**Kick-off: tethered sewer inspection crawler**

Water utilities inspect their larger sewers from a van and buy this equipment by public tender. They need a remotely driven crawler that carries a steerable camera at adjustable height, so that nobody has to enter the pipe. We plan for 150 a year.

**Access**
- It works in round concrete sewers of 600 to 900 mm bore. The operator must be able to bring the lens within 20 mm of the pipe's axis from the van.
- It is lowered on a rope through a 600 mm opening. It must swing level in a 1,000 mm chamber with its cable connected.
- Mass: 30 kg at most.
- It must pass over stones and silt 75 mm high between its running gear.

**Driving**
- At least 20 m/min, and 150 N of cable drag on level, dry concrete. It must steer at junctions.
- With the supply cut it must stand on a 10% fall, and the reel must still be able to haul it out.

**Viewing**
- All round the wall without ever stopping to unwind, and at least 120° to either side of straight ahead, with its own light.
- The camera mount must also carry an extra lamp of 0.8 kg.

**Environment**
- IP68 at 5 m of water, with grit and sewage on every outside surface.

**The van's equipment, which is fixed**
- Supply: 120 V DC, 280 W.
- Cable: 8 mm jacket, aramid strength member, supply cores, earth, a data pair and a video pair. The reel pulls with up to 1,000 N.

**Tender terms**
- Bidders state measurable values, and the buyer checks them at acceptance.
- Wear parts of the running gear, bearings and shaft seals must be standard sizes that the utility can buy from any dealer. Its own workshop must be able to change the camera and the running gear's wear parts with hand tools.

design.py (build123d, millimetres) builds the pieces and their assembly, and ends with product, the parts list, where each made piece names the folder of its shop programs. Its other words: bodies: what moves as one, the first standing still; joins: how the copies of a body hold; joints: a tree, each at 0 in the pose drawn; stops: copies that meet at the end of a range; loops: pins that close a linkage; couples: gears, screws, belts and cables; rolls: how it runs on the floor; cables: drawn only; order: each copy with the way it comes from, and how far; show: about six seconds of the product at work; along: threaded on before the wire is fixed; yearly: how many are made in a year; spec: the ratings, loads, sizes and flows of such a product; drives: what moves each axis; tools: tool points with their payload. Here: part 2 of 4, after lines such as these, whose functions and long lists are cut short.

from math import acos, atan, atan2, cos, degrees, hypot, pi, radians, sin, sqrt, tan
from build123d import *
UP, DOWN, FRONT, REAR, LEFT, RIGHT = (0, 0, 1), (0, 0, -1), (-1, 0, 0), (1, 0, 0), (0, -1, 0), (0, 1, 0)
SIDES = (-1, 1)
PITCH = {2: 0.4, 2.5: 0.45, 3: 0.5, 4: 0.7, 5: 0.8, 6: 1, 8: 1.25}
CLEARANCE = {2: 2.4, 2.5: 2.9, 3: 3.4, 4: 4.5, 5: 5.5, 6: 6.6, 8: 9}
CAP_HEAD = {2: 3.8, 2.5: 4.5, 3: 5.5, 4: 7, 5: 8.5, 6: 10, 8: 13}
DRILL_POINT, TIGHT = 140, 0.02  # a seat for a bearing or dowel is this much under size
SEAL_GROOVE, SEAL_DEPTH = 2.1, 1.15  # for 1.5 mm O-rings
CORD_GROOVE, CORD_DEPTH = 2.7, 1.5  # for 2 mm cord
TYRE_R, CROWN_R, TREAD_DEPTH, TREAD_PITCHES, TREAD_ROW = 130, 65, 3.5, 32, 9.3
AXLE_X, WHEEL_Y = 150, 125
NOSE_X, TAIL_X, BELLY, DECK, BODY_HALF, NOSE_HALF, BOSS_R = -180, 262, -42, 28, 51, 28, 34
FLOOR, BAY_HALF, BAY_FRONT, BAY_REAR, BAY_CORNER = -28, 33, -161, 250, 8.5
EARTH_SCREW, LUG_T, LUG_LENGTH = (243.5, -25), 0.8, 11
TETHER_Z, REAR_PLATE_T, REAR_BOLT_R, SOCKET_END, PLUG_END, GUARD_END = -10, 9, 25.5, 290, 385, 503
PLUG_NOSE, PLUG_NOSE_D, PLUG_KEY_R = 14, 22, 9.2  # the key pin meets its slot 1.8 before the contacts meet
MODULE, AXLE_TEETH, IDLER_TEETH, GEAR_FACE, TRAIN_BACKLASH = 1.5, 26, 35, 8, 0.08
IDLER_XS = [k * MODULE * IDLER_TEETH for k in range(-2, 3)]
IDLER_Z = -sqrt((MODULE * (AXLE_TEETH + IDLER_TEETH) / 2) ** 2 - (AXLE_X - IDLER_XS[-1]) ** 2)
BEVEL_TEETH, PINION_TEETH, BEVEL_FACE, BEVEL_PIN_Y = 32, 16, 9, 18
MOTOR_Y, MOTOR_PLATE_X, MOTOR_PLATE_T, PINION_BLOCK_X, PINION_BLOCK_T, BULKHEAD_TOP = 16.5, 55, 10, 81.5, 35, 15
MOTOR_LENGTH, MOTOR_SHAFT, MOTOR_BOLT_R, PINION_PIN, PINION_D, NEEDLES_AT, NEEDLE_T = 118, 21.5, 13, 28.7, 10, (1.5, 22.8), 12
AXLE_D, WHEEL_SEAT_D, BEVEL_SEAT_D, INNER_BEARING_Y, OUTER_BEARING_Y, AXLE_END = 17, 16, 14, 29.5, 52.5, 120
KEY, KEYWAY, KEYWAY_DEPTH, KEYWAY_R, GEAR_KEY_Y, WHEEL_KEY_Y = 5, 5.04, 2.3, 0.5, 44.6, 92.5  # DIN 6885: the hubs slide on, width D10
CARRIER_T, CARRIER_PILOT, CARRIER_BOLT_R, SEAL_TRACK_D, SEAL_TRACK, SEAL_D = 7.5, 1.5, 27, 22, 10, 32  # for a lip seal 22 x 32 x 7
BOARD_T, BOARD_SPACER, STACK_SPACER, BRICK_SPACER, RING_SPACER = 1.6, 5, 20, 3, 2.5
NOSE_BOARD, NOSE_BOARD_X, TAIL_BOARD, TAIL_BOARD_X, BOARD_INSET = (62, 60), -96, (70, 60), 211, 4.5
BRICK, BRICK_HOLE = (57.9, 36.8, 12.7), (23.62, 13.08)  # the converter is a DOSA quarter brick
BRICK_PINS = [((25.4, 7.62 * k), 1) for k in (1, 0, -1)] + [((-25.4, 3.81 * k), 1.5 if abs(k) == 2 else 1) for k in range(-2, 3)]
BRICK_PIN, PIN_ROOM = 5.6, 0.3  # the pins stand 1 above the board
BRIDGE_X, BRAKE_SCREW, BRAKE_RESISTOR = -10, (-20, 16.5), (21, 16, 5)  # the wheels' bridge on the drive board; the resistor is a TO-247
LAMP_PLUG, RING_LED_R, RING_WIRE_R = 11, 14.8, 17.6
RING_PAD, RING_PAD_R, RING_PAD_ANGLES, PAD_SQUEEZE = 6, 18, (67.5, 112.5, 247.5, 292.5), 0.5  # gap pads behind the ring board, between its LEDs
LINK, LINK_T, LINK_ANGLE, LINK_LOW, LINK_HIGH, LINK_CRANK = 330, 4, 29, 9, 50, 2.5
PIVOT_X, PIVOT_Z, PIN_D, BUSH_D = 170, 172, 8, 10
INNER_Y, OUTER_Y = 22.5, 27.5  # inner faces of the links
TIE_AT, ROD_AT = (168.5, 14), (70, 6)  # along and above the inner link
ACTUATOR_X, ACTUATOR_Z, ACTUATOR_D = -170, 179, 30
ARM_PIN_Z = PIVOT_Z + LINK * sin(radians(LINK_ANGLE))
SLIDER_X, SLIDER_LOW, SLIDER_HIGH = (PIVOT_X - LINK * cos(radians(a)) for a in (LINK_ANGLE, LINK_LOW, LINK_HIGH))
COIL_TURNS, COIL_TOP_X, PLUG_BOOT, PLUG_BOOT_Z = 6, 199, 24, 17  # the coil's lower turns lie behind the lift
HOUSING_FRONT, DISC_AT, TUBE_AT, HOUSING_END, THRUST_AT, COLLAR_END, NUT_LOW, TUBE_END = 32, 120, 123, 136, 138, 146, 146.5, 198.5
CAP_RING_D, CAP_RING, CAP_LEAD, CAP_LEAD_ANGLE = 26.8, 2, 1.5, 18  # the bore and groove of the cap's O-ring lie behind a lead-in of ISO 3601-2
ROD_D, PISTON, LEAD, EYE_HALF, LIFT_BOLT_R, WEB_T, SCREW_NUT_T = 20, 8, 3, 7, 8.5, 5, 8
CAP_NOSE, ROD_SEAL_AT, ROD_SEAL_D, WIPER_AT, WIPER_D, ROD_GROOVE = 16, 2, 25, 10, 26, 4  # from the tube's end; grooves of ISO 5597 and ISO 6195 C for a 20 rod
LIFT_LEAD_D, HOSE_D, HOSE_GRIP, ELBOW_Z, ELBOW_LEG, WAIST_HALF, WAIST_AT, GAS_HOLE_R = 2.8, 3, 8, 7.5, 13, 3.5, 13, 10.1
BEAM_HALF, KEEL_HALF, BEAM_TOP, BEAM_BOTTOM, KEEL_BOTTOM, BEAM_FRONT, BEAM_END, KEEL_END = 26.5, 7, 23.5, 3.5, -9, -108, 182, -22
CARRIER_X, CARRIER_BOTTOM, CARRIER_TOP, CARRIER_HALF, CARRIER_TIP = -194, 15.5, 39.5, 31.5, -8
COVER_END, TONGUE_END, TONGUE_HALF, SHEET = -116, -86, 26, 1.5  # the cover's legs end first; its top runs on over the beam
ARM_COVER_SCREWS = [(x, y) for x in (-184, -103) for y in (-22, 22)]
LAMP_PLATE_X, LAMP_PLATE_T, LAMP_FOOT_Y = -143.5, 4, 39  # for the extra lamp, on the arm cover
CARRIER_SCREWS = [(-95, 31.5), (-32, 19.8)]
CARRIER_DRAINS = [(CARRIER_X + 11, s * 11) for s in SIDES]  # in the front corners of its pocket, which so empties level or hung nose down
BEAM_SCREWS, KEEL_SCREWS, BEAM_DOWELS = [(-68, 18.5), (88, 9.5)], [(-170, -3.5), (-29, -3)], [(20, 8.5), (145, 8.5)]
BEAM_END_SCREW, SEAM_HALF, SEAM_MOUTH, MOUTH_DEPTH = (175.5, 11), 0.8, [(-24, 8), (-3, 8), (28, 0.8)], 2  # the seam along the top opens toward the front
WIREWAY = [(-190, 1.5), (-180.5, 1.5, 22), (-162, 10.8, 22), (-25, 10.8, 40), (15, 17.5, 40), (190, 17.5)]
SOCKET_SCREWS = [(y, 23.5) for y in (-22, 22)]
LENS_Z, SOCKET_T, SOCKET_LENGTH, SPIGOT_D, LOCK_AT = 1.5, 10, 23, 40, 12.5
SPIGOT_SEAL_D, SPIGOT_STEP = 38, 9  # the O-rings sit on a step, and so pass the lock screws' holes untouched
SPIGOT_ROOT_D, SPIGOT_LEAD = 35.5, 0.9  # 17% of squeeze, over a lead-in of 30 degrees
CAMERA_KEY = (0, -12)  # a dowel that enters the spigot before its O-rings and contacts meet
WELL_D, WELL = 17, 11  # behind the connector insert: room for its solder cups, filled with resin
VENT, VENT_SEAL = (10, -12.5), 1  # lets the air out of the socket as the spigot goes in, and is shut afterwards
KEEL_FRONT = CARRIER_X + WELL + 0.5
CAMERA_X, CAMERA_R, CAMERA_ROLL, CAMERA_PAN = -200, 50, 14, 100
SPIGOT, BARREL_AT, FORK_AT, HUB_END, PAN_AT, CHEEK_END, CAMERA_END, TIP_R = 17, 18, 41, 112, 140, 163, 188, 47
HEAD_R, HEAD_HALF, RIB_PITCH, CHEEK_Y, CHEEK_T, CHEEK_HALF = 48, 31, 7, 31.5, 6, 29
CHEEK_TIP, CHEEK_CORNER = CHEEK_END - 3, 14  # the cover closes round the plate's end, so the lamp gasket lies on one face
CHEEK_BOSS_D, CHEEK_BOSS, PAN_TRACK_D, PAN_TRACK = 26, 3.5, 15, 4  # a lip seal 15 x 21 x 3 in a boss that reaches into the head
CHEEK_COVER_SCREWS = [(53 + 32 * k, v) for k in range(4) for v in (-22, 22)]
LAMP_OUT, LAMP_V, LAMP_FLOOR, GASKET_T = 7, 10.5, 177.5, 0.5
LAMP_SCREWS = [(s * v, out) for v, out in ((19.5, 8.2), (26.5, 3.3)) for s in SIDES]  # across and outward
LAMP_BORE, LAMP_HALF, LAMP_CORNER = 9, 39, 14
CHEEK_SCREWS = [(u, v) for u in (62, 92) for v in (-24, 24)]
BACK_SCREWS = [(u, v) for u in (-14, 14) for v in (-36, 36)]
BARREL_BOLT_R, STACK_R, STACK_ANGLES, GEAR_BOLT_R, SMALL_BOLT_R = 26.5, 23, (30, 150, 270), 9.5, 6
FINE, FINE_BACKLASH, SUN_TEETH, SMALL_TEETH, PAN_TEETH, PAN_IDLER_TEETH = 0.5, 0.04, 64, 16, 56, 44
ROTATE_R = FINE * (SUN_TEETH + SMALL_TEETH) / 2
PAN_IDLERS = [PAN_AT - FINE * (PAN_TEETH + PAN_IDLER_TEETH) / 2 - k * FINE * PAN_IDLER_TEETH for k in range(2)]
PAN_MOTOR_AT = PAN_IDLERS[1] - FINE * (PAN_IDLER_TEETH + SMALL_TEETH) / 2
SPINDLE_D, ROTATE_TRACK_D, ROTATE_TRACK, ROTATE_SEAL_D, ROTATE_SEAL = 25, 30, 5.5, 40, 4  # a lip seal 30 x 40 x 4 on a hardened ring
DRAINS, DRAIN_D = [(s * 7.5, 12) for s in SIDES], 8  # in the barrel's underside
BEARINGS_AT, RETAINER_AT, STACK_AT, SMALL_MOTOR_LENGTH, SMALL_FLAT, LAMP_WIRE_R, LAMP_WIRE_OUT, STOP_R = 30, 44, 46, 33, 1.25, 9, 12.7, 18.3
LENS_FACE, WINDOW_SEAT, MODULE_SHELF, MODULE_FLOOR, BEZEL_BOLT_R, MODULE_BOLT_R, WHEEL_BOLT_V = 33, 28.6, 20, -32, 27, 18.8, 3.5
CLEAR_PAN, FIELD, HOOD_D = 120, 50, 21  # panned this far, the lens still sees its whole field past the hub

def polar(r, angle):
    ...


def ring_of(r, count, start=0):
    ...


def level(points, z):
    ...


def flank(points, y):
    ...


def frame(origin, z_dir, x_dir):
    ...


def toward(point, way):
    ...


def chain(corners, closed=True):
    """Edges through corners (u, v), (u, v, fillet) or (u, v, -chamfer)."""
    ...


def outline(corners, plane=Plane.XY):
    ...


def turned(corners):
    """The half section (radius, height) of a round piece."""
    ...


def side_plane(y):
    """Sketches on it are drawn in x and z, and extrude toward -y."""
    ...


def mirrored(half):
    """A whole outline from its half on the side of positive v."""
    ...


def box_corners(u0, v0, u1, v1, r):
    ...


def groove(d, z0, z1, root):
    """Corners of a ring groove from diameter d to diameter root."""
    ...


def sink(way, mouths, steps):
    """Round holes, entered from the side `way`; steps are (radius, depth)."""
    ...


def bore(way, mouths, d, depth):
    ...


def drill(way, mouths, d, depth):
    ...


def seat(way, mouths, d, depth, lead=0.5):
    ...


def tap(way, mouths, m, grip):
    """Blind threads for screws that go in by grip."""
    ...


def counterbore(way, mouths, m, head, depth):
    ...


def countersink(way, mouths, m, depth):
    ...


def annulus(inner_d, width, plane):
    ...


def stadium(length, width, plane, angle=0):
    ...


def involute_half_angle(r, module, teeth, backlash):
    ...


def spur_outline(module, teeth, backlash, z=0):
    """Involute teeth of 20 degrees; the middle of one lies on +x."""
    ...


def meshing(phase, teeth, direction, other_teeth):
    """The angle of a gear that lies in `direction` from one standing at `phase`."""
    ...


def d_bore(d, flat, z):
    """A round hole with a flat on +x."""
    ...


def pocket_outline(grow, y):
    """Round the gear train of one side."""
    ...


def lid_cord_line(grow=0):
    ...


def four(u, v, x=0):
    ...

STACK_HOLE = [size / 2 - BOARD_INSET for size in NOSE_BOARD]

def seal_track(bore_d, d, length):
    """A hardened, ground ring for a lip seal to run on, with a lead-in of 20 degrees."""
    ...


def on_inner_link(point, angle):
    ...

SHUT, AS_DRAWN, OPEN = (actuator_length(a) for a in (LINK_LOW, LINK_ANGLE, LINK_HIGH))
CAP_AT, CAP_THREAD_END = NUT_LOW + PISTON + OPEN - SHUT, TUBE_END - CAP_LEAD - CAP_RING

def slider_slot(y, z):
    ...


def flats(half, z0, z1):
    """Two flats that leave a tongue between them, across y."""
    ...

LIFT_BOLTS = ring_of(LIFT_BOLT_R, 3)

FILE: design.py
def make_motor_disc():
    t = TUBE_AT - DISC_AT
    with BuildPart() as disc:
        revolve(turned([(5, 0), (12.45, 0, -0.3), (12.45, t, -0.3), (5, t)]), Axis.Z)
        countersink(UP, level(LIFT_BOLTS, t), 2, t)
        bore(UP, [(-GAS_HOLE_R, 0, t)], 3, t)  # the nitrogen's way past the motor
    return disc.part


def make_guide_tube():
    """Threaded M26 x 1 at both ends."""
    r, neck, ring_r = ACTUATOR_D / 2, HOUSING_END + 0.2, CAP_RING_D / 2
    mouth = [(ring_r + CAP_LEAD * tan(radians(CAP_LEAD_ANGLE)), TUBE_END, 0.2), (ring_r, TUBE_END - CAP_LEAD, 1), (ring_r, CAP_THREAD_END)]
    with BuildPart() as tube:
        revolve(turned([(9.5, TUBE_AT), (12.2, TUBE_AT), (12.2, TUBE_AT + 2.5), (13, TUBE_AT + 3.3), *groove(26, neck - 3, neck, 24.4)[:3], (r, neck), (r, TUBE_END, -0.3), *mouth,
                        (13, CAP_THREAD_END), (13, CAP_AT - 0.2), (12, CAP_AT - 0.2), (12, THRUST_AT + 4), (9, THRUST_AT + 4), (9, THRUST_AT), (5.25, THRUST_AT), (5.25, THRUST_AT - WEB_T), (9.5, THRUST_AT - WEB_T)]), Axis.Z)
    return tube.part


def make_gland_cap():
    """Guides the rod; its wiper keeps the grit from the rod seal behind it."""
    r, neck, guide, lip = ACTUATOR_D / 2, TUBE_END - CAP_AT, ROD_D + 0.04, ROD_D + 2.5
    seal, wiper, end = neck + ROD_SEAL_AT, neck + WIPER_AT, neck + CAP_NOSE
    land, land_r = neck - CAP_LEAD, CAP_RING_D / 2 - 0.05  # it holds the O-ring behind the tube's lead-in
    with BuildPart() as cap:
        revolve(turned([(guide / 2, 0, -0.5), (12.2, 0), (12.2, 2), (13, 2.8), *groove(26, land - CAP_RING, land, 24.4)[:3], (land_r, land), (land_r, neck), (r, neck), (r, end, -1.5),
                        (lip / 2, end), *groove(lip, wiper + ROD_GROOVE, wiper, WIPER_D)[:3], (guide / 2, wiper), *groove(guide, seal + ROD_GROOVE, seal, ROD_SEAL_D)]), Axis.Z)
        flats(14, neck, end)
    return cap.part


def make_lead_screw():
    """Tr12 x 3, with M10 x 1 at the end that takes the motor's tang; z = 0 is the seat of its thrust bearing."""
    collar = COLLAR_END - THRUST_AT
    with BuildPart() as screw:
        revolve(turned([(0, -14), (5, -14, -0.7), *groove(10, -WEB_T, 1.5 - WEB_T, 8.6)[:3], (4.98, 1.5 - WEB_T), (4.98, 5.5), (8.75, 5.5), (8.75, collar), (4.2, collar), (4.2, collar + 5), (6, collar + 6.8),
                        (6, collar + 55, -1.8), (0, collar + 55)]), Axis.Z)
        with Locations((0, 0, -14)):
            Box(12, 3.1, 5.5, align=(Align.CENTER, Align.CENTER, Align.MIN), mode=Mode.SUBTRACT)
    return screw.part


def make_screw_nut():
    """M10 x 1, with holes for a pin spanner; it takes the pull when the links are down on their rest."""
    with BuildPart() as nut:
        revolve(turned([(5, 0), (9, 0, -0.3), (9, SCREW_NUT_T, -0.3), (5, SCREW_NUT_T)]), Axis.Z)
        drill(DOWN, level(ring_of(7, 2, 90), 0), 2, 2.5)
    return nut.part


def make_lift_nut():
    """Tr12 x 3 inside and M17 x 1 outside."""
    with BuildPart() as nut:
        revolve(turned([(6.5, 0), (11.96, 0, -0.4), (11.96, PISTON, -0.4), *groove(17, PISTON, PISTON + 2, 15.6)[1:], (8.5, 20, -0.7), (6, 20), (6, 5), (6.5, 5)]), Axis.Z)
    return nut.part


ROD_EYE = SHUT - NUT_LOW - PISTON


def make_push_rod():
    """Ground; its hard chrome brings it to 20 f7."""
    r = ROD_D / 2 - 0.035
    with BuildPart() as rod:
        revolve(turned([(8.5, 0), (r, 0, -0.4), (r, ROD_EYE + 9, -3), (0, ROD_EYE + 9), (0, 52.4), (6.5, 50), (6.5, 17), (8, 17), (8, 14), (8.5, 14)]), Axis.Z)
        flats(EYE_HALF, ROD_EYE - 12, ROD_EYE + 9)
        bore(RIGHT, [(0, r, ROD_EYE)], BUSH_D, ROD_D)
    return rod.part


# ---------------------------------------------------------------- top arm

def beam_half(s):
    """One half of the beam with its keel; the halves meet at y = 0 and close the wireway."""
    out, into = (0, s, 0), (0, -s, 0)
    top = [(BEAM_END, BEAM_TOP), (-76, BEAM_TOP, 5.5), (TONGUE_END + 2, CARRIER_TOP - SHEET), (BEAM_FRONT, CARRIER_TOP - SHEET)]
    rear = [(PIVOT_X - 14, BEAM_BOTTOM, 5.5), (PIVOT_X - 8, KEEL_BOTTOM, 6), (BEAM_END, KEEL_BOTTOM, 9)]
    corner_relief = [(BEAM_FRONT, CARRIER_BOTTOM + 6.6), (BEAM_FRONT + 3.3, CARRIER_BOTTOM + 6.6, 3.2), (BEAM_FRONT + 3.3, CARRIER_BOTTOM, 3.2)]
    with BuildPart() as beam:
        extrude(outline([*top, *corner_relief, (KEEL_FRONT, CARRIER_BOTTOM), (KEEL_FRONT, KEEL_BOTTOM + 2), (KEEL_FRONT + 6, KEEL_BOTTOM), (KEEL_END, KEEL_BOTTOM),
                         (KEEL_END, BEAM_BOTTOM, 2.7), *rear], Plane.XZ), BEAM_HALF, dir=out)
        relief = [(CARRIER_X, KEEL_BOTTOM), (KEEL_END + 3, KEEL_BOTTOM), (KEEL_END + 3, BEAM_BOTTOM), (KEEL_END - 5, 11, 8.5), (BEAM_FRONT, 11), (BEAM_FRONT, CARRIER_TOP), (CARRIER_X, CARRIER_TOP)]
        extrude(outline(relief, side_plane(s * KEEL_HALF)), BEAM_HALF, dir=out, mode=Mode.SUBTRACT)
        extrude(slider_slot(0, 0), KEEL_HALF, dir=out, mode=Mode.SUBTRACT)
        extrude(Plane.XZ * Face(chain(WIREWAY, closed=False).offset_2d(3)), 3, dir=out, mode=Mode.SUBTRACT)
        extrude(outline(box_corners(-66, BEAM_TOP - 1, BEAM_END + 9, BEAM_TOP + 9, 2.7), Plane.XZ), SEAM_HALF, dir=out, mode=Mode.SUBTRACT)
        (front, wide), knee, tip = SEAM_MOUTH
        extrude(outline(mirrored([(front, wide, 6), (*knee, 20), tip, (tip[0] + 3.5, 0.1)]), Plane.XY.offset(BEAM_TOP)), -MOUTH_DEPTH, mode=Mode.SUBTRACT)
        tap(UP, [(x, y, CARRIER_TOP - SHEET) for x, y in ARM_COVER_SCREWS[2:] if s * y > 0], 3, 4.5)
        bore(out, [(PIVOT_X, s * BEAM_HALF, 0)], BUSH_D, BEAM_HALF)
        tap(out, flank(CARRIER_SCREWS, s * BEAM_HALF), 3, 7)
        drill(into, flank(BEAM_DOWELS, 0), 4 - s * TIGHT, 8)
        if s < 0:
            counterbore(out, flank(BEAM_SCREWS, -BEAM_HALF), 4, 4.5, BEAM_HALF)
            counterbore(out, flank([BEAM_END_SCREW], -BEAM_HALF), 3, 3.5, BEAM_HALF)
            countersink(out, flank(KEEL_SCREWS, -KEEL_HALF), 3, KEEL_HALF)
        else:
            tap(into, flank(BEAM_SCREWS, 0), 4, 8)
            tap(into, flank([BEAM_END_SCREW], 0), 3, 7)
            bore(into, flank(KEEL_SCREWS, 0), 3, KEEL_HALF)
    return beam.part


def make_left_beam():
    return beam_half(-1)


def make_right_beam():
    return beam_half(1)


def make_carrier():
    """The arm's front block; its cheeks clasp the beam."""
    seat_top, seat_half, gap = CARRIER_TOP - SHEET, CARRIER_HALF - 2 * SHEET, BEAM_HALF + 0.05
    with BuildPart() as carrier:
        extrude(outline([(CARRIER_X, CARRIER_BOTTOM), (CARRIER_TIP, CARRIER_BOTTOM), (CARRIER_TIP, CARRIER_BOTTOM + 6), (-66, CARRIER_TOP), (COVER_END, CARRIER_TOP), (COVER_END, seat_top),
                         (CARRIER_X, seat_top)], Plane.XZ), CARRIER_HALF, both=True)
        for s in SIDES:
            rebate = [(CARRIER_X - 9, s * seat_half), (COVER_END + 3.3, s * seat_half, 3.2), (COVER_END + 3.3, s * 40), (CARRIER_X - 9, s * 40)]
            extrude(outline(rebate, Plane.XY.offset(CARRIER_BOTTOM + 3)), 30, mode=Mode.SUBTRACT)
        fork = [(BEAM_FRONT, gap - 6.6), (BEAM_FRONT - 3.3, gap - 6.6, 3.2), (BEAM_FRONT - 3.3, gap, 3.2), (0, gap)]  # reliefs for the beam's corners
        extrude(outline(mirrored(fork)), 50, mode=Mode.SUBTRACT)
        extrude(outline(box_corners(COVER_END - 9, -gap, 0, gap, 1), Plane.XY.offset(seat_top)), SHEET, mode=Mode.SUBTRACT)  # for the cover's tongue
        extrude(outline(box_corners(CARRIER_X + 6, -16, COVER_END - 4, 16, 5.5), Plane.XY.offset(CARRIER_BOTTOM + 5)), 30, mode=Mode.SUBTRACT)
        bore(DOWN, level(CARRIER_DRAINS, CARRIER_BOTTOM), DRAIN_D, 5)
        tap(UP, level(ARM_COVER_SCREWS[:2], seat_top), 3, 4.5)
        tap(FRONT, [(CARRIER_X, y, z) for y, z in SOCKET_SCREWS], 4, 6.5)
        for s in SIDES:
            countersink((0, s, 0), flank(CARRIER_SCREWS, s * CARRIER_HALF), 3, CARRIER_HALF - gap)
    return carrier.part


ARM_COVER_LENGTH, ARM_COVER_LEG = COVER_END - CARRIER_X - 0.6, CARRIER_TOP - CARRIER_BOTTOM - 4


def make_arm_cover():
    """z = 0 is the underside of its top."""
    w, low = CARRIER_HALF, SHEET - ARM_COVER_LEG
    half = [(SHEET, w, 2 * SHEET), (low, w), (low, w - SHEET), (0, w - SHEET, SHEET)]
    with BuildPart() as cover:
        corners = [(v, u, *r) for u, v, *r in half] + [(-v, u, *r) for u, v, *r in reversed(half)]
        extrude(outline(corners, Plane.YZ.offset(CARRIER_X + 0.3)), ARM_COVER_LENGTH)
        extrude(outline(mirrored([(COVER_END - 1, TONGUE_HALF), (TONGUE_END, TONGUE_HALF, 2)])), SHEET)
        bore(UP, level(ARM_COVER_SCREWS, SHEET), CLEARANCE[3], SHEET)
    return cover.part


def make_lamp_plate():
    """Lies on the arm cover, under the same screws; the nuts for the extra lamp's foot go on below its ears."""
    x = LAMP_PLATE_X
    with BuildPart() as plate:
        extrude(outline(mirrored([(-191, 28, 4), (x - 17, 28, 6), (x - 17, 46, 6), (x + 17, 46, 6), (x + 17, 28, 6), (-97, 28, 4)])), LAMP_PLATE_T)
        bore(UP, level(ARM_COVER_SCREWS, LAMP_PLATE_T), CLEARANCE[3], LAMP_PLATE_T)
        for s in SIDES:
            extrude(stadium(16, CLEARANCE[6], Plane(origin=(x, s * LAMP_FOOT_Y, 0))), LAMP_PLATE_T, mode=Mode.SUBTRACT)
    return plate.part


def make_camera_socket():
    """z runs forward from the carrier, y up from the camera's axis."""
    top, low, w = CARRIER_TOP - LENS_Z, CARRIER_BOTTOM - LENS_Z, CARRIER_HALF
    with BuildPart() as socket:
        touch = polar(25, -20)
        extrude(outline([(w, top), (-w, top), (-w, low), (-touch[0], touch[1]), touch, (w, low)]), SOCKET_T)
        extrude(outline([(top - 9, SOCKET_T), (top, SOCKET_T - 9), (top, SOCKET_T)], Plane.YZ), w, both=True, mode=Mode.SUBTRACT)
        Cylinder(25, SOCKET_LENGTH, align=(Align.CENTER, Align.CENTER, Align.MIN))
        Cylinder(WELL_D / 2, WELL, align=(Align.CENTER, Align.CENTER, Align.MAX))
        step = SPIGOT - SPIGOT_STEP + 0.2
        seat(UP, [(0, 0, SOCKET_LENGTH)], SPIGOT_D, step, 0.8)
        r, depth = SPIGOT_SEAL_D / 2, SPIGOT + 0.3 - step
        sink(UP, [(0, 0, SOCKET_LENGTH - step)], [(r + SPIGOT_LEAD, 0), (r, SPIGOT_LEAD / tan(radians(30))), (r, depth), (0, depth)])
        bore(UP, [(*CAMERA_KEY, SOCKET_LENGTH - step - depth)], 4 - TIGHT, 5)
        bore(UP, [(0, 0, SOCKET_T)], 12.5, SOCKET_T + WELL)
        bore(DOWN, [(*VENT, 0)], 4, SOCKET_T)
        counterbore(UP, [(y, z - LENS_Z, SOCKET_T) for y, z in SOCKET_SCREWS], 4, 4.5, SOCKET_T)
        for s in SIDES:
            bore((s, 0, 0), [(s * 25, 0, SOCKET_LENGTH - SPIGOT + LOCK_AT)], 5, 6)
    return socket.part


# ---------------------------------------------------------------- camera

BARREL_BOLTS = [polar(BARREL_BOLT_R, a) for a in (90, 200, 340)]  # unevenly spaced, so that the barrel only fits with its drains down
GEAR_BOLTS, STACK_BOLTS = ring_of(GEAR_BOLT_R, 3, 90), [polar(STACK_R, a) for a in STACK_ANGLES]
BEZEL_BOLTS = ring_of(BEZEL_BOLT_R, 4, 45)
PLATE_DOWELS = [polar(STACK_R, a) for a in (210, 330)]  # they hold the rotate pinion in mesh
DOWEL_SLOT = 4  # the first dowel locates the plate; the second clocks it, in a slot along the line between them


def make_spindle():
    """Plugs into the socket and carries the fork's bearings."""
    d, nose, flange, end = SPIGOT_D - 0.04, SPIGOT_SEAL_D - 0.08, BARREL_AT + 2.5, BEARINGS_AT + 13.9
    with BuildPart() as spindle:
        revolve(turned([(6.25, 0), (nose / 2, 0, -0.8), *groove(nose, 1.6, 3.75, SPIGOT_ROOT_D), *groove(nose, 5.2, 7.35, SPIGOT_ROOT_D), (nose / 2, SPIGOT_STEP), (d / 2, SPIGOT_STEP, -0.4), (d / 2, SPIGOT),
                        (22, SPIGOT), (22, flange), (30, flange), (30, flange + 4), (SPINDLE_D / 2, flange + 4), (SPINDLE_D / 2, end, -0.4), (6.25, end)]), Axis.Z)
        bore(UP, level(BARREL_BOLTS, flange + 4), 3, 4)
        tap(UP, level(GEAR_BOLTS, end), 2.5, 5.5)
        drill(DOWN, [(*CAMERA_KEY, 0)], 4.2, 10.5)
        for s in SIDES:
            bore((s, 0, 0), [(s * d / 2, 0, LOCK_AT)], 5.5, d / 2 - 17)
    return spindle.part


def make_barrel():
    length = FORK_AT - 0.5 - BARREL_AT
    with BuildPart() as barrel:
        revolve(turned([(22.05, 0), (CAMERA_R, 0, 6), (CAMERA_R, length, -0.3), (CAMERA_R - 2.5, length), (CAMERA_R - 2.5, 2.5, 3.5), (22.05, 2.5)]), Axis.Z)
        countersink(DOWN, level(BARREL_BOLTS, 0), 3, 2.5)
        bore(LEFT, flank(DRAINS, -CAMERA_R), DRAIN_D, 5)
    return barrel.part


def make_spindle_ring():
    """The rotate seal's track, clamped between the spindle's flange and the bearings."""
    return seal_track(SPINDLE_D, ROTATE_TRACK_D, ROTATE_TRACK)


def make_back_plate():
    """Closes the hub, and holds two bearings 6805 and the rotate seal."""
    b, f, r = BEARINGS_AT, FORK_AT, (37 - TIGHT) / 2
    with BuildPart() as plate:
        revolve(turned([(ROTATE_SEAL_D / 2, b - 5, -0.4), (26.5, b - 5, -0.5), (26.5, f - 4), (44, f - 4, -0.5), (44, f), (28.47, f), *groove(56.94, f + 1.2, f + 3.35, 54.7), (28.47, STACK_AT, -0.5),
                        (26.2, STACK_AT), (26.2, RETAINER_AT), (r, RETAINER_AT, -0.5), (r, b), (16.5, b), (16.5, b - 5 + ROTATE_SEAL), (ROTATE_SEAL_D / 2, b - 5 + ROTATE_SEAL)]), Axis.Z)
        bore(UP, level(BACK_SCREWS, f), CLEARANCE[3], 4)
        tap(UP, level(STACK_BOLTS, RETAINER_AT), 3, 4.4)
        drill(UP, level(PLATE_DOWELS, RETAINER_AT), 3 - TIGHT, 5.5)
    return plate.part


def make_bearing_retainer():
    """Holds the outer rings in the back plate against a knock on the nose."""
    t = STACK_AT - RETAINER_AT
    with BuildPart() as ring:
        extrude(annulus(34.5, 8.7, Plane.XY), t)
        bore(UP, level(STACK_BOLTS + PLATE_DOWELS, t), CLEARANCE[3], t)
    return ring.part


def make_rotate_gear():
    """Screwed to the spindle's end, where it clamps the bearings."""
    with BuildPart() as gear:
        extrude(spur_outline(FINE, SUN_TEETH, FINE_BACKLASH, 2.5), 4)
        Cylinder(14, 2.5, align=(Align.CENTER, Align.CENTER, Align.MIN))
        bore(UP, [(0, 0, 6.5)], 9, 6.5)
        countersink(UP, level(GEAR_BOLTS, 6.5), 2.5, 6.5)
    return gear.part


def make_camera_pinion():
    with BuildPart() as gear:
        extrude(spur_outline(FINE, SMALL_TEETH, FINE_BACKLASH), 4)
        extrude(d_bore(3.04, SMALL_FLAT + 0.02, 0), 4, mode=Mode.SUBTRACT)
    return gear.part


def make_rotate_plate():
    with BuildPart() as plate:
        with BuildSketch():
            Circle(27.5)
            Circle(4, mode=Mode.SUBTRACT)
        extrude(amount=2)
        bore(UP, level(PLATE_DOWELS[:1], 2), 3 + TIGHT, 2)
        extrude(stadium(DOWEL_SLOT, 3 + TIGHT, Plane(origin=(*PLATE_DOWELS[1], 0))), 2, mode=Mode.SUBTRACT)
        bore(UP, [(0, ROTATE_R, 2)], 6, 2)
        bore(UP, level(STACK_BOLTS, 2), CLEARANCE[3], 2)
        countersink(DOWN, [(s * SMALL_BOLT_R, ROTATE_R, 0) for s in SIDES], 2, 2)
    return plate.part


HUB_FLOOR, DISH_FLOOR = 88.2, 90.5


def make_hub():
    """The fork's root: a cone that runs into the ball head, flat where the cheeks sit."""
    with BuildPart() as hub:
        revolve(turned([(29, FORK_AT), (CAMERA_R, FORK_AT), (CAMERA_R, FORK_AT + 12, 30), (42, HUB_END), (0, HUB_END), (0, HUB_FLOOR), (28.5, HUB_FLOOR), (28.5, FORK_AT + 0.5)]), Axis.Z)
        with Locations((0, 0, PAN_AT)):
            Sphere(HEAD_R + 1.3, mode=Mode.SUBTRACT)
        bore(UP, [(0, 0, HUB_END)], 12, HUB_END - DISH_FLOOR)
        with Locations((0, 0, HUB_END)):
            Box(2 * CHEEK_Y, 120, 160, mode=Mode.INTERSECT)
        # Cut back along the picture's rear edge, which starts at the lens hood; forward and outward from the pan axis
        near = [a + b for a, b in zip(polar(WINDOW_SEAT, CLEAR_PAN), polar(HOOD_D / 2, CLEAR_PAN + 90))]
        far = [a + b for a, b in zip(near, polar(70, CLEAR_PAN + FIELD / 2))]
        for s in SIDES:
            wedge = [(s * near[1], PAN_AT + near[0]), (s * far[1], PAN_AT + far[0]), (s * far[1], HUB_END + 9)]
            extrude(outline(wedge, Plane.YZ), CAMERA_R, both=True, mode=Mode.SUBTRACT)
        tap(DOWN, level(BACK_SCREWS, FORK_AT), 3, 6)
        for s in SIDES:
            way = (s, 0, 0)
            bore(way, [(s * CHEEK_Y, 0, PAN_MOTOR_AT)], 19.5, CHEEK_Y)
            extrude(annulus(22, SEAL_GROOVE, Plane(origin=(s * CHEEK_Y, 0, PAN_MOTOR_AT), z_dir=way)), -SEAL_DEPTH, mode=Mode.SUBTRACT)
            tap(way, [(s * CHEEK_Y, v, u) for u, v in CHEEK_SCREWS], 3, 6)
        sink(LEFT, [(0, -CAMERA_R, PAN_MOTOR_AT - 9)], [(6, 0), (6, 9), (2.5, 9), (2.5, 24), (0, 24)])  # for the fill valve
    return hub.part


LAMP_WIRE_HOLE = (PAN_MOTOR_AT + polar(LAMP_WIRE_R, 120)[0], polar(LAMP_WIRE_R, 120)[1])


def cheek_slot(half, z):
    return stadium(PAN_AT - PAN_MOTOR_AT + 2 * half, 2 * half, Plane(origin=((PAN_AT + PAN_MOTOR_AT) / 2, 0, z)))


def make_cheek():
    """The plate inside a cheek; x runs along the camera, z outward."""
    t = CHEEK_T
    with BuildPart() as cheek:
        extrude(outline(mirrored([(FORK_AT, CHEEK_HALF), (CHEEK_TIP, CHEEK_HALF, CHEEK_CORNER)])), t)
        with Locations((PAN_AT, 0, 0)):
            Cylinder(CHEEK_BOSS_D / 2, CHEEK_BOSS, align=(Align.CENTER, Align.CENTER, Align.MAX))
        extrude(cheek_slot(16.3 + SEAL_GROOVE, t) - cheek_slot(16.3, t), -SEAL_DEPTH, mode=Mode.SUBTRACT)
        seat(DOWN, [(PAN_AT, 0, -CHEEK_BOSS)], 21 - TIGHT, CHEEK_BOSS + 5, 0.3)  # for a bearing 6801 and the seal
        bore(DOWN, [(PAN_AT, 0, 0)], 17, t)
        with BuildSketch(Plane(origin=(PAN_AT, 0, 0))):  # the stop pin's track
            SlotArc(Edge.make_circle(STOP_R, start_angle=43, end_angle=317), 3.4)
        extrude(amount=2.2, mode=Mode.SUBTRACT)
        bore(UP, [(u, 0, t) for u in PAN_IDLERS], 3 - TIGHT, 4.5)
        bore(UP, [(PAN_MOTOR_AT, 0, t)], 6, t)
        bore(UP, [(*LAMP_WIRE_HOLE, t)], 2.3, t)
        countersink(UP, [(PAN_MOTOR_AT, s * SMALL_BOLT_R, t) for s in SIDES], 2, t)
        countersink(UP, level(CHEEK_SCREWS, t), 3, t)
        bore(UP, level(CHEEK_COVER_SCREWS, t), 2.5, t)
    return cheek.part


def barrel_segment(x0, x1, r0, r1):
    """What a cone about the camera's axis leaves outside a cheek's inner face."""
    with Locations((x0, 0, -CHEEK_Y)):
        add(Solid.make_cone(r0, r1, x1 - x0, Plane.YZ) if r0 != r1 else Solid.make_cylinder(r0, x1 - x0, Plane.YZ))
    split(bisect_by=Plane.XY, keep=Keep.TOP)


COVER_SCREW_SEAT = 9


def make_cheek_cover():
    with BuildPart() as cover:
        barrel_segment(FORK_AT, CHEEK_END, CAMERA_R, CAMERA_R)
        extrude(outline(mirrored([(FORK_AT, CHEEK_HALF + 0.1), (CHEEK_TIP + 0.1, CHEEK_HALF + 0.1, CHEEK_CORNER)])), CHEEK_T, mode=Mode.SUBTRACT)
        extrude(cheek_slot(15.2, CHEEK_T), 4.8, mode=Mode.SUBTRACT)  # room for the gears
        extrude(cheek_slot(10.5, CHEEK_T), 9, mode=Mode.SUBTRACT)  # room for the wires
        counterbore(UP, level(CHEEK_COVER_SCREWS, 16), 2.5, 16 - COVER_SCREW_SEAT, 16 - CHEEK_T)
        bore(REAR, [(CHEEK_END, 0, LAMP_WIRE_OUT)], 2.3, 14)
        tap(REAR, [(CHEEK_END, v, out) for v, out in LAMP_SCREWS], 2, 4.5)
    return cover.part


def lamp_plane(x):
    return Plane(origin=(x, 0, LAMP_OUT), x_dir=RIGHT, z_dir=REAR)


def make_lamp_block():
    rear = CHEEK_END + GASKET_T - 0.1
    with BuildPart() as block:
        barrel_segment(rear, CAMERA_END, CAMERA_R, TIP_R)
        extrude(outline(mirrored([(rear, LAMP_HALF), (CAMERA_END, LAMP_HALF, LAMP_CORNER)])), CAMERA_R, mode=Mode.INTERSECT)
        extrude(stadium(33, 10.4, lamp_plane(rear)), LAMP_FLOOR - rear, mode=Mode.SUBTRACT)
        extrude(stadium(11, 6, Plane(origin=(rear, 0, LAMP_OUT + 2.5), x_dir=UP, z_dir=REAR)), 10, mode=Mode.SUBTRACT)
        lamps = [(CAMERA_END, s * LAMP_V, LAMP_OUT) for s in SIDES]
        bore(REAR, lamps, 12, 3)
        bore(REAR, lamps, LAMP_BORE, CAMERA_END - LAMP_FLOOR)
        tap(FRONT, [(LAMP_FLOOR, 0, LAMP_OUT)], 3, 4.4)
        counterbore(REAR, [(CAMERA_END, v, out) for v, out in LAMP_SCREWS], 2, CAMERA_END - CHEEK_END - 15.5, CAMERA_END - rear)
    return block.part

def make_lamp_gasket():
    """x runs across the cheek, y outward."""
    with BuildPart() as gasket:
        with BuildSketch():
            with Locations((0, -CHEEK_Y)):
                Circle(CAMERA_R - 0.3)
            with Locations((0, 0.2)):
                Rectangle(72, 20, align=(Align.CENTER, Align.MIN), mode=Mode.INTERSECT)
            with Locations((0, LAMP_WIRE_OUT)):
                Circle(2, mode=Mode.SUBTRACT)
            with Locations(LAMP_SCREWS):
                Circle(1.2, mode=Mode.SUBTRACT)
        extrude(amount=GASKET_T)
    return gasket.part


TRUNNION_D, TRUNNION_END = 12, CHEEK_Y + CHEEK_T + 1.5


def make_head():
    """A ribbed ball between two trunnions; z is the pan axis, the lens looks along x."""
    with BuildPart() as head:
        Sphere(HEAD_R)
        Box(100, 100, 2 * HEAD_HALF, mode=Mode.INTERSECT)
        for k in range(-3, 4):
            z = k * RIB_PITCH
            root = sqrt(HEAD_R ** 2 - (abs(z) + 1) ** 2) - 0.8
            revolve(turned(groove(2 * HEAD_R + 2, z - 1, z + 1, 2 * root)), Axis.Z, mode=Mode.SUBTRACT)
        for s in SIDES:  # room for the cheeks' bosses
            bore((0, 0, s), [(0, 0, s * HEAD_HALF)], CHEEK_BOSS_D + 1, HEAD_HALF - CHEEK_Y + PAN_TRACK)
        revolve(turned(mirrored([(0, TRUNNION_END), (TRUNNION_D / 2, TRUNNION_END, -0.4)])), Axis.Z)
        with Locations((LENS_FACE, 0, 0)):
            Box(20, 100, 100, align=(Align.MIN, Align.CENTER, Align.CENTER), mode=Mode.SUBTRACT)
        # Inside
        bore(REAR, [(LENS_FACE, 0, 0)], 48.4, SEAL_GROOVE)
        bore(REAR, [(LENS_FACE, 0, 0)], 46.2, LENS_FACE - WINDOW_SEAT)
        bore(REAR, [(LENS_FACE, 0, 0)], 44, LENS_FACE - MODULE_SHELF)
        extrude(outline(box_corners(-16, -18, 16, 18, 6.2), Plane.YZ.offset(MODULE_FLOOR)), MODULE_SHELF - MODULE_FLOOR, mode=Mode.SUBTRACT)
        tap(REAR, [(LENS_FACE, u, v) for u, v in BEZEL_BOLTS], 2.5, 4)
        tap(REAR, [(MODULE_SHELF, s * MODULE_BOLT_R, 0) for s in SIDES], 2.5, 4.5)
        bore(DOWN, [(0, 0, -TRUNNION_END)], 6, TRUNNION_END - 15)
        tap(UP, [(0, s * WHEEL_BOLT_V, TRUNNION_END) for s in SIDES], 2, 3.5)
        drill(UP, [(-STOP_R, 0, HEAD_HALF)], 3 - TIGHT, 7)
    return head.part


def make_trunnion_ring():
    """The pan seal's track, and the shoulder for the head's bearing."""
    return seal_track(TRUNNION_D, PAN_TRACK_D, PAN_TRACK)


def make_bezel():
    with BuildPart() as bezel:
        revolve(turned([(20, 0), (30.5, 0), (30.5, 4, -0.5), (22, 4), (20, 1.5)]), Axis.Z)
        countersink(UP, level(BEZEL_BOLTS, 4), 2.5, 4)
    return bezel.part


MODULE_SCREWS, MODULE_BOLTS = ring_of(16, 4, 45), [(s * MODULE_BOLT_R, 0) for s in SIDES]
RING_AT = MODULE_SHELF + SHEET + RING_SPACER


def make_module_plate():
    with BuildPart() as plate:
        extrude(annulus(24.6, 9.5, Plane.XY), SHEET)
        bore(UP, level(MODULE_BOLTS, SHEET), CLEARANCE[2.5], SHEET)
        bore(UP, [(0, -RING_WIRE_R, SHEET)], 4.5, SHEET)  # for the ring light's wires
        bore(UP, level(MODULE_SCREWS, SHEET), CLEARANCE[2], SHEET)
    return plate.part


def make_pan_wheel():
    with BuildPart() as gear:
        extrude(spur_outline(FINE, PAN_TEETH, FINE_BACKLASH), 3.5)
        bore(DOWN, [(0, 0, 0)], TRUNNION_D + 0.03, 1)
        countersink(UP, [(0, s * WHEEL_BOLT_V, 3.5) for s in SIDES], 2, 3.5)
    return gear.part


def make_pan_idler():
    with BuildPart() as gear:
        extrude(spur_outline(FINE, PAN_IDLER_TEETH, 1.5 * FINE_BACKLASH), 4.5)
        bore(UP, [(0, 0, 4.5)], 3.03, 4.5)
    return gear.part


# ---------------------------------------------------------------- boards

def plain_board(size, hole, pins=()):
    with BuildPart() as board:
        extrude(outline(box_corners(-size[0] / 2, -size[1] / 2, size[0] / 2, size[1] / 2, 4)), BOARD_T)
        bore(UP, level(four(*hole), BOARD_T), 3.2, BOARD_T)
        for at, d in pins:
            bore(UP, [(*at, BOARD_T)], d + PIN_ROOM, BOARD_T)
    return board.part


def make_supply_board():
    return plain_board(TAIL_BOARD, BRICK_HOLE, BRICK_PINS)


def make_drive_board():
    return plain_board(NOSE_BOARD, STACK_HOLE)


def make_control_board():
    return plain_board(NOSE_BOARD, STACK_HOLE)


def make_camera_board():
    with BuildPart() as board:
        with BuildSketch():
            Circle(27.5)
            with Locations((0, ROTATE_R + 10)):
                SlotOverall(38, 18, rotation=90, mode=Mode.SUBTRACT)
            Circle(3, mode=Mode.SUBTRACT)
        extrude(amount=BOARD_T)
        bore(UP, level(STACK_BOLTS, BOARD_T), 3.2, BOARD_T)
    return board.part


def make_lamp_board():
    """Its inner copper carries the heat to the land between the lamps, which the screw clamps to the block in heat paste."""
    with BuildPart() as board:
        extrude(stadium(32.4, 9.8, Plane.XY), BOARD_T)
        bore(UP, [(0, 0, BOARD_T)], 3.2, BOARD_T)
    return board.part


def make_ring_board():
    """Six LEDs round the lens, behind the head's window. Its inner copper carries their heat to the gap pads and the brass spacers, and so to the module plate and the head."""
    with BuildPart() as board:
        extrude(annulus(25, 9.2, Plane.XY), BOARD_T)
        bore(UP, level(MODULE_BOLTS, BOARD_T), 2.7, BOARD_T)
    return board.part


# ---------------------------------------------------------------- bought parts

def lathe_part(corners):
    with BuildPart() as part:
        revolve(turned(corners), Axis.Z)
    return part.part


def make_tube(inner_d, outer_d, length):
    return lathe_part([(inner_d / 2, 0), (outer_d / 2, 0), (outer_d / 2, length), (inner_d / 2, length)])


def hexagon(across, z):
    return outline(ring_of(across / sqrt(3), 6), Plane.XY.offset(z))


def make_screw(standard, m, length):
    tip = min(0.12 * m, 0.6)
    shank = [(0, -length), (m / 2, -length, -tip)]
    if standard == "ISO4762":
        top, key, corners = m, 0.75 * m, [(m / 2, 0), (CAP_HEAD[m] / 2, 0), (CAP_HEAD[m] / 2, m, -0.08 * m), (0, m)]
    elif standard == "ISO7380":
        r = {3: 2.85, 4: 3.8, 6: 5.25}[m]
        top, key, corners = 0.55 * m, 0.63 * m, [(m / 2, 0), (r, 0), (r, 0.08 * m), (0.72 * r, 0.42 * m, 0.7 * m), (0.4 * r, 0.55 * m), (0, 0.55 * m)]
    elif standard == "ISO10642":
        top, key, corners = 0, 0.63 * m, [(m / 2, -0.62 * m), (1.12 * m, 0), (0, 0)]
    else:
        top, key, corners = 0, m / 2, [(m / 2, 0), (0, 0)]
    with BuildPart() as screw:
        revolve(turned(shank + corners), Axis.Z)
        extrude(hexagon(key, top), -0.44 * m, mode=Mode.SUBTRACT)
    return screw.part


def make_dowel(d, length):
    return lathe_part([(0, 0), (d / 2, 0, -0.1 * d), (d / 2, length, -0.1 * d), (0, length)])


def make_spring_pin(d, length):
    """Squeezed into its hole; the slit is left out."""
    return lathe_part([(0.3 * d, 0), (d / 2 + 0.015, 0, -0.1 * d), (d / 2 + 0.015, length, -0.1 * d), (0.3 * d, length)])


def make_inner_ring(d, outer_d, width):
    r = d / 2 + 0.16 * (outer_d - d)
    return lathe_part([(d / 2, 0, -0.3), (r, 0), (r, width), (d / 2, width, -0.3)])


def make_outer_ring(d, outer_d, width):
    """With the balls and their shields."""
    r, race = d / 2 + 0.16 * (outer_d - d) + 0.05, outer_d / 2 - 0.16 * (outer_d - d)
    return lathe_part([(r, 0.4), (race, 0.4), (race, 0), (outer_d / 2, 0, -0.3), (outer_d / 2, width, -0.3), (race, width), (race, width - 0.4), (r, width - 0.4)])


def make_o_ring(inner_d, cord=1.5):
    with BuildPart() as ring:
        Torus((inner_d + cord) / 2, cord / 2)
    return ring.part


def make_cord(path, d):
    with BuildPart() as cord:
        with BuildSketch(Plane(origin=path @ 0, z_dir=path % 0)):
            Circle(d / 2)
        sweep(path=path)
    return cord.part


def make_e_clip(groove_d, thickness):
    with BuildPart() as clip:
        with BuildSketch():
            Circle(groove_d)
            Circle(groove_d / 2, mode=Mode.SUBTRACT)
            add(outline(mirrored([(0, 0.43 * groove_d), (0.3 * groove_d, 0.43 * groove_d), (groove_d, 0.55 * groove_d)])), mode=Mode.SUBTRACT)
        extrude(amount=thickness)
    return clip.part


def make_ring_lug():
    """Its barrel points along y."""
    with BuildPart() as lug:
        Cylinder(4, LUG_T, align=(Align.CENTER, Align.CENTER, Align.MIN))
        Box(3.4, 7, LUG_T, align=(Align.CENTER, Align.MIN, Align.MIN))
        with Locations(toward((0, 6, 1.75), RIGHT)):
            Cylinder(1.75, LUG_LENGTH - 6, align=(Align.CENTER, Align.CENTER, Align.MIN))
        bore(UP, [(0, 0, LUG_T)], 4.3, LUG_T)
    return lug.part


def make_key(length, round_ends=True):
    with BuildPart() as key:
        with BuildSketch():
            (SlotOverall if round_ends else Rectangle)(length, KEY)
        extrude(amount=KEY)
        chamfer(key.edges().group_by(Axis.Z)[-1], 0.3)
    return key.part


def make_flanged_bush():
    """z = 0 is under the flange."""
    return lathe_part([(PIN_D / 2 + 0.02, -LINK_T), (BUSH_D / 2, -LINK_T, -0.3), (BUSH_D / 2, 0), (7.5, 0), (7.5, 0.95), (PIN_D / 2 + 0.02, 0.95)])


def make_lip_seal():
    r, out = SEAL_TRACK_D / 2, SEAL_D / 2
    return lathe_part([(out, 0, -0.4), (out, 7), (r + 0.5, 7), (r - 0.1, 5.5), (r + 0.7, 4), (r - 0.2, 1.5), (r + 1, 0.5), (r + 2.1, 1.5), (r + 2.1, 5), (out - 1.2, 5), (out - 1.2, 0)])


def make_camera_seal(track_d, outer_d, width):
    """Its wiper lip is at z = 0."""
    r, out = track_d / 2, outer_d / 2
    return lathe_part([(out, 0), (out, width, -0.3), (out - 1, width), (out - 1, 1.4), (r + 1, 1.4), (r + 0.6, width - 0.4), (r - 0.15, width - 0.9), (r + 0.4, 1), (r - 0.05, 0.2), (r + 0.5, 0)])


def make_rod_seal():
    """A U-cup, open toward the nitrogen at z = 0."""
    r, out = ROD_D / 2, ROD_SEAL_D / 2
    return lathe_part([(r + 0.4, 0), (r + 1.25, 2), (out - 0.4, 0), (out + 0.25, 0.5), (out, 2), (out, 3.6), (r, 3.6), (r, 2), (r - 0.3, 0.5)])


def make_rod_wiper():
    """Its scraping lip stands out of the groove."""
    r, out = ROD_D / 2, WIPER_D / 2
    return lathe_part([(r + 0.5, 0), (r + 1.5, 1.5), (out - 0.6, 0), (out + 0.15, 0.4), (out, 3.8), (r + 1.2, 3.8), (r + 0.5, 5.5), (r - 0.3, 5.5), (r + 0.2, 3), (r - 0.2, 0.5)])


def bevel_gear(teeth, other, back, bore_d, pin_d, pin_z, first_gap=0):
    """The pitch cone's apex is the origin and the gear lies along +z; `back` are the corners from the heel to the toe, round the hub."""
    cone, distance = atan(teeth / other), MODULE * hypot(teeth, other) / 2
    virtual, toe = teeth / cos(cone), 1 - BEVEL_FACE / distance
    pitch_r = MODULE * virtual / 2
    on_heel = lambda r: (r * cos(cone), distance * cos(cone) - (r - pitch_r) * sin(cone))
    tip, root = on_heel(pitch_r + MODULE), on_heel(pitch_r - 1.25 * MODULE)
    radii = [pitch_r + MODULE * h for h in (-1.25, -0.7, -0.2, 0.3, 0.7, 1.1)]
    gap = []
    for r in radii:
        (radial, height), angle = on_heel(r), (pi / virtual - involute_half_angle(r, MODULE, virtual, 0.15)) / cos(cone)
        gap.append((radial / height * cos(angle), radial / height * sin(angle)))
    gap.append((1.3 * gap[-1][0], 1.3 * gap[-1][1]))
    ends = [outline([(u * z, v * z) for u, v in mirrored(gap)], Plane.XY.offset(z)) for z in (0.9 * toe * tip[1], 1.1 * root[1])]
    heel_root, toe_root = on_heel(pitch_r - 1.6 * MODULE), [toe * v for v in on_heel(pitch_r - 1.6 * MODULE)]
    with BuildPart() as gear:
        revolve(turned([(toe * tip[0], toe * tip[1]), tip, heel_root, *back(heel_root, toe_root), tuple(toe_root)]), Axis.Z)
        with PolarLocations(0, teeth, start_angle=first_gap):
            add(Solid.make_loft([e.outer_wire() for e in ends], ruled=True), mode=Mode.SUBTRACT)
        bore(UP, [(0, 0, 40)], bore_d, 80)
        hub_r = max(r for r, z in back(heel_root, toe_root) if r < heel_root[0])
        bore(REAR, [(hub_r, 0, pin_z)], pin_d, 2 * hub_r)
    return gear.part


def make_bevel_wheel():
    back_z, hub_z = MOTOR_Y - 0.5, MOTOR_Y - 24
    back = lambda heel, toe: [(heel[0], back_z), (0, back_z), (0, hub_z), (12, hub_z), (12, toe[1])]
    return bevel_gear(BEVEL_TEETH, PINION_TEETH, back, BEVEL_SEAT_D, 5, MOTOR_Y - BEVEL_PIN_Y)


def make_bevel_pinion():
    back_z = AXLE_X - PINION_BLOCK_X - PINION_BLOCK_T - 1.04
    back = lambda heel, toe: [(9, heel[1]), (9, back_z), (0, back_z), (0, toe[1])]
    return bevel_gear(PINION_TEETH, BEVEL_TEETH, back, PINION_D + 0.02, 4, PINION_PIN, 180 / PINION_TEETH)


def female(m, mouths, z0, z1):
    return [{"male": False, "d": m, "pitch": PITCH[m], "from": [u, v, z0], "to": [u, v, z1]} for u, v in mouths]


def make_gearmotor(steps, pilot_d, pilot, shaft_d, m, bolts, grip):
    """The case; z = 0 is its mounting face, and steps are (diameter, distance behind that face)."""
    corners, z = [(shaft_d / 2 + 0.05, -5), (shaft_d / 2 + 0.05, pilot), (pilot_d / 2 - 0.02, pilot), (pilot_d / 2 - 0.02, 0)], 0
    for d, end in steps:
        corners += [(d / 2, -z), (d / 2, -end)]
        z = end
    with BuildPart() as case:
        revolve(turned([*corners, (0, -z), (0, -5)]), Axis.Z)
        bore(UP, level(bolts, 0), m, grip)
    return case.part


def make_output_shaft(d, length, flat=0, cuts=()):
    with BuildPart() as shaft:
        revolve(turned([(0, -4.95), (d / 2, -4.95), (d / 2, length, -0.3), (0, length)]), Axis.Z)
        for way, start in cuts:
            with Locations(Rot(0, 0, way) * Pos(flat, 0, start)):
                Box(d, d, length, align=(Align.MIN, Align.CENTER, Align.MIN), mode=Mode.SUBTRACT)
    return shaft.part


def make_brake_resistor():
    """Its screw hole is the origin."""
    with BuildPart() as resistor:
        with Locations((5.5, 0, 0)):
            Box(*BRAKE_RESISTOR, align=(Align.MAX, Align.CENTER, Align.MIN))
        bore(UP, [(0, 0, BRAKE_RESISTOR[2])], 3.6, BRAKE_RESISTOR[2])
    return resistor.part


def make_thermal_pad(side, gap):
    with BuildPart() as pad:
        Box(side, side, gap + PAD_SQUEEZE, align=(Align.CENTER, Align.CENTER, Align.MIN))
    return pad.part


def make_rope_eye():
    """DIN 580 M8; z = 0 is under its collar."""
    with BuildPart() as eye:
        revolve(turned([(0, -13), (4, -13, -0.6), (4, 0), (10, 0), (10, 3), (8, 6), (0, 6)]), Axis.Z)
        with Locations((0, 0, 18.5)):
            Torus(14, 4, rotation=(0, 90, 0))
    return eye.part


def make_lead_plug():
    """Angled toward -x; coupling nut and overmoulded body are one, and the contacts are left out."""
    with BuildPart() as plug:
        revolve(turned([(6, 0), (7.5, 0, -0.5), (7.5, 11, -0.5), (6.5, 11), (6.5, 23, 3), (0, 23), (0, 9), (6, 9)]), Axis.Z)
        with Locations(toward((0, 0, PLUG_BOOT_Z), FRONT)):
            Cone(4.5, 3, PLUG_BOOT, align=(Align.CENTER, Align.CENTER, Align.MIN))
    return plug.part


def make_lift_plug():
    """Angled toward -x; its coupling nut is drawn with it, and the contacts are left out."""
    with BuildPart() as plug:
        revolve(turned([(4, 0), (5, 0, -0.4), (5, 7), (4.5, 7), (4.5, 14, 2), (0, 14), (0, 6), (4, 6)]), Axis.Z)
        with Locations(toward((0, 0, 10.2), FRONT)):
            Cylinder(3, 14, align=(Align.CENTER, Align.CENTER, Align.MIN))
    return plug.part


def make_fitting(thread_d, thread, across, hex_h, above, hole=0):
    """A threaded fitting with a hexagon; z = 0 is under the hexagon, `above` are (radius, height)."""
    with BuildPart() as fitting:
        revolve(turned([(hole / 2, -thread), (thread_d / 2, -thread), (thread_d / 2, 0), *above, (hole / 2, above[-1][1])]), Axis.Z)
        extrude(hexagon(across, 0), hex_h)
        if hole:
            bore(UP, [(0, 0, hex_h)], hole, hex_h)
    return fitting.part


def make_small_gland(d):
    """M5, with the cap nut that squeezes its seal onto a lead or hose."""
    return make_fitting(5, 4, 7, 3, [(3.3, 3), (3.3, 11, -0.8)], d)


def make_hose_elbow():
    """M5; the hose is clamped in its leg toward -x."""
    with BuildPart() as elbow:
        add(make_fitting(5, 4, 7, 3, [(3.4, 3), (3.4, 12, -0.8)]))
        with Locations(toward((0, 0, ELBOW_Z), FRONT)):
            Cylinder(3, ELBOW_LEG, align=(Align.CENTER, Align.CENTER, Align.MIN))
        bore(DOWN, [(0, 0, -4)], 2.5, ELBOW_Z + 5.5)
        sink(FRONT, [(-ELBOW_LEG, 0, ELBOW_Z)], [(HOSE_D / 2, 0), (HOSE_D / 2, HOSE_GRIP), (1, HOSE_GRIP), (1, ELBOW_LEG), (0, ELBOW_LEG)])
    return elbow.part


def make_converter():
    with BuildPart() as brick:
        extrude(outline(box_corners(-BRICK[0] / 2, -BRICK[1] / 2, BRICK[0] / 2, BRICK[1] / 2, 2)), BRICK[2])
        bore(UP, level(four(*BRICK_HOLE), BRICK[2]), CLEARANCE[3], BRICK[2])
        for at, d in BRICK_PINS:
            with Locations((*at, BRICK[2])):
                Cylinder(d / 2, BRICK_PIN, align=(Align.CENTER, Align.CENTER, Align.MIN))
    return brick.part


def make_zoom_module():
    with BuildPart() as module:
        extrude(outline(box_corners(-15, -15, 15, 15, 5)), -48)
        revolve(turned([(0, 0), (12, 0), (12, 7.5), (10.5, 7.5), (9.5, 6), (0, 7)]), Axis.Z)
        bore(UP, level(MODULE_SCREWS, 0), 2, 5.5)
    return module.part


def make_insert(d, length, ways, pins):
    """A round connector insert; the pin half's contacts stand on z = 0."""
    with BuildPart() as insert:
        Cylinder(d / 2, length, align=(Align.CENTER, Align.CENTER, Align.MAX))
        contacts = ring_of(0.26 * d, ways - 1, 90) + [(0, 0)]
        if pins:
            with Locations(contacts):
                Cylinder(0.045 * d, 4, align=(Align.CENTER, Align.CENTER, Align.MIN))
        else:
            bore(UP, level(contacts, 0), 0.09 * d + 0.04, 4.5)
    return insert.part


def make_bend_guard():
    length = GUARD_END - PLUG_END
    ribs = [c for k in range(8) for z in [24 + 11 * k] for c in groove(24 - 13 * z / length, z, z + 2, 22.4 - 13 * z / length)]
    return lathe_part([(7.75, 0), (12, 0), *ribs, (5.5, length), (4.05, length), (4.05, 16), (7.75, 16)])


def make_gear_cord():
    return make_cord(pocket_outline(1 + CORD_GROOVE / 2, 0).wire(), 2)


def make_lid_cord():
    return make_cord(chain(lid_cord_line()), 2)


def make_cheek_cord():
    return make_cord(cheek_slot(16.3 + SEAL_GROOVE / 2, 0).wire(), 1.5)


def make_rod(d, length):
    return lathe_part([(0, 0), (d / 2, 0), (d / 2, length), (0, length)])


def make_thrust_washer(inner_d, outer_d):
    """One race of the thrust bearing, with half its balls."""
    return lathe_part([(inner_d / 2, 0), (outer_d / 2, 0), (outer_d / 2, 1.6), (8.2, 1.6), (8.2, 2.73), (5.8, 2.73), (5.8, 1.6), (inner_d / 2, 1.6)])


# ---------------------------------------------------------------- where the copies stand

def heading(angle):
    return cos(radians(angle)), 0, sin(radians(angle))


def up(z):
    return Pos(0, 0, z)


def facing(base, points, way):
    return [base * toward(p, way) for p in points]


def both_sides(base, points, y, way=1):
    return [base * toward((x, s * y, z), (0, way * s, 0)) for s in SIDES for x, z in points]


def axle_frame(s, x, z, angle):
    return TRACTOR * frame((x, 0, z), (0, s, 0), heading(angle))


FLIP, WORLD, TRACTOR = Rot(180, 0, 0), Location(), up(TYRE_R)
REAR_ANGLE, FRONT_VALVE_ANGLE = 270, 237
TRAIN_DIP = degrees(atan2(-IDLER_Z, AXLE_X - IDLER_XS[-1]))
IDLER_ANGLES = [meshing(REAR_ANGLE, AXLE_TEETH, 180 + TRAIN_DIP, IDLER_TEETH)]
for _ in IDLER_XS[1:]:
    IDLER_ANGLES.insert(0, meshing(IDLER_ANGLES[0], IDLER_TEETH, 180, IDLER_TEETH))
FRONT_ANGLE = meshing(IDLER_ANGLES[0], IDLER_TEETH, 180 - TRAIN_DIP, AXLE_TEETH)
FRONT_ANGLE += round((FRONT_VALVE_ANGLE - FRONT_ANGLE) * AXLE_TEETH / 360) * 360 / AXLE_TEETH
WHEELS = [axle_frame(s, x, 0, a) for s in SIDES for x, a in ((-AXLE_X, FRONT_ANGLE), (AXLE_X, REAR_ANGLE))]
HUBS = [axle_frame(s, x, 0, 0) for s in SIDES for x in (-AXLE_X, AXLE_X)]
IDLERS = [axle_frame(s, x, IDLER_Z, a) for s in SIDES for x, a in zip(IDLER_XS, IDLER_ANGLES)]
DRIVES = [TRACTOR * frame((0, s * MOTOR_Y, 0), REAR, (0, -s, 0)) for s in SIDES]
PINIONS = [d * up(AXLE_X) * FLIP for d in DRIVES]
ACROSS = TRACTOR * frame((0, 0, 0), REAR, RIGHT)
NOSE = TRACTOR * frame((NOSE_X, 0, 0), FRONT, LEFT)
TAIL = TRACTOR * frame((TAIL_X, 0, TETHER_Z), REAR, RIGHT)
PLUG = TAIL * up(SOCKET_END - TAIL_X - PLUG_NOSE)
LID = TRACTOR * up(DECK)
LOWER_BOARD_Z = TYRE_R + FLOOR + BOARD_SPACER
UPPER_BOARD_Z, SUPPLY_BOARD_Z = LOWER_BOARD_Z + BOARD_T + STACK_SPACER, TYRE_R + FLOOR + BRICK[2] + BRICK_SPACER

LOW_PIN, LOW_SLIDER, ARM_PIN, ARM_SLIDER = (PIVOT_X, PIVOT_Z), (SLIDER_X, PIVOT_Z), (PIVOT_X, ARM_PIN_Z), (SLIDER_X, ARM_PIN_Z)
CROSSING, ROD_PIN, EYE_PIN = ((PIVOT_X + SLIDER_X) / 2, (PIVOT_Z + ARM_PIN_Z) / 2), on_inner_link(ROD_AT, LINK_ANGLE), (ACTUATOR_X, ACTUATOR_Z)
SLIDER_PINS = both_sides(WORLD, [LOW_SLIDER], INNER_Y - 0.05)
INNER = frame((PIVOT_X, 0, PIVOT_Z), RIGHT, heading(180 - LINK_ANGLE))
OUTER = frame((CROSSING[0], 0, CROSSING[1]), LEFT, heading(LINK_ANGLE - LINK_CRANK))
ACTUATOR_ANGLE = degrees(atan2(ROD_PIN[1] - ACTUATOR_Z, ROD_PIN[0] - ACTUATOR_X))
ACTUATOR = frame((ACTUATOR_X, 0, ACTUATOR_Z), heading(ACTUATOR_ANGLE), heading(ACTUATOR_ANGLE - 90))
NUT = ACTUATOR * up(NUT_LOW + AS_DRAWN - SHUT)
ARM = up(ARM_PIN_Z)
SOCKET = ARM * frame((CARRIER_X, 0, LENS_Z), FRONT, LEFT)
CAMERA = ARM * frame((CAMERA_X, 0, LENS_Z), FRONT, LEFT)
FORK = CAMERA * Rot(0, 0, CAMERA_ROLL)
CHEEKS = [FORK * frame((s * CHEEK_Y, 0, 0), (s, 0, 0), UP) for s in (1, -1)]  # the first holds the pan gears
HEAD = FORK * frame((0, 0, PAN_AT), REAR, UP) * Rot(0, 0, CAMERA_PAN)
LENS = HEAD * frame((0, 0, 0), REAR, RIGHT)
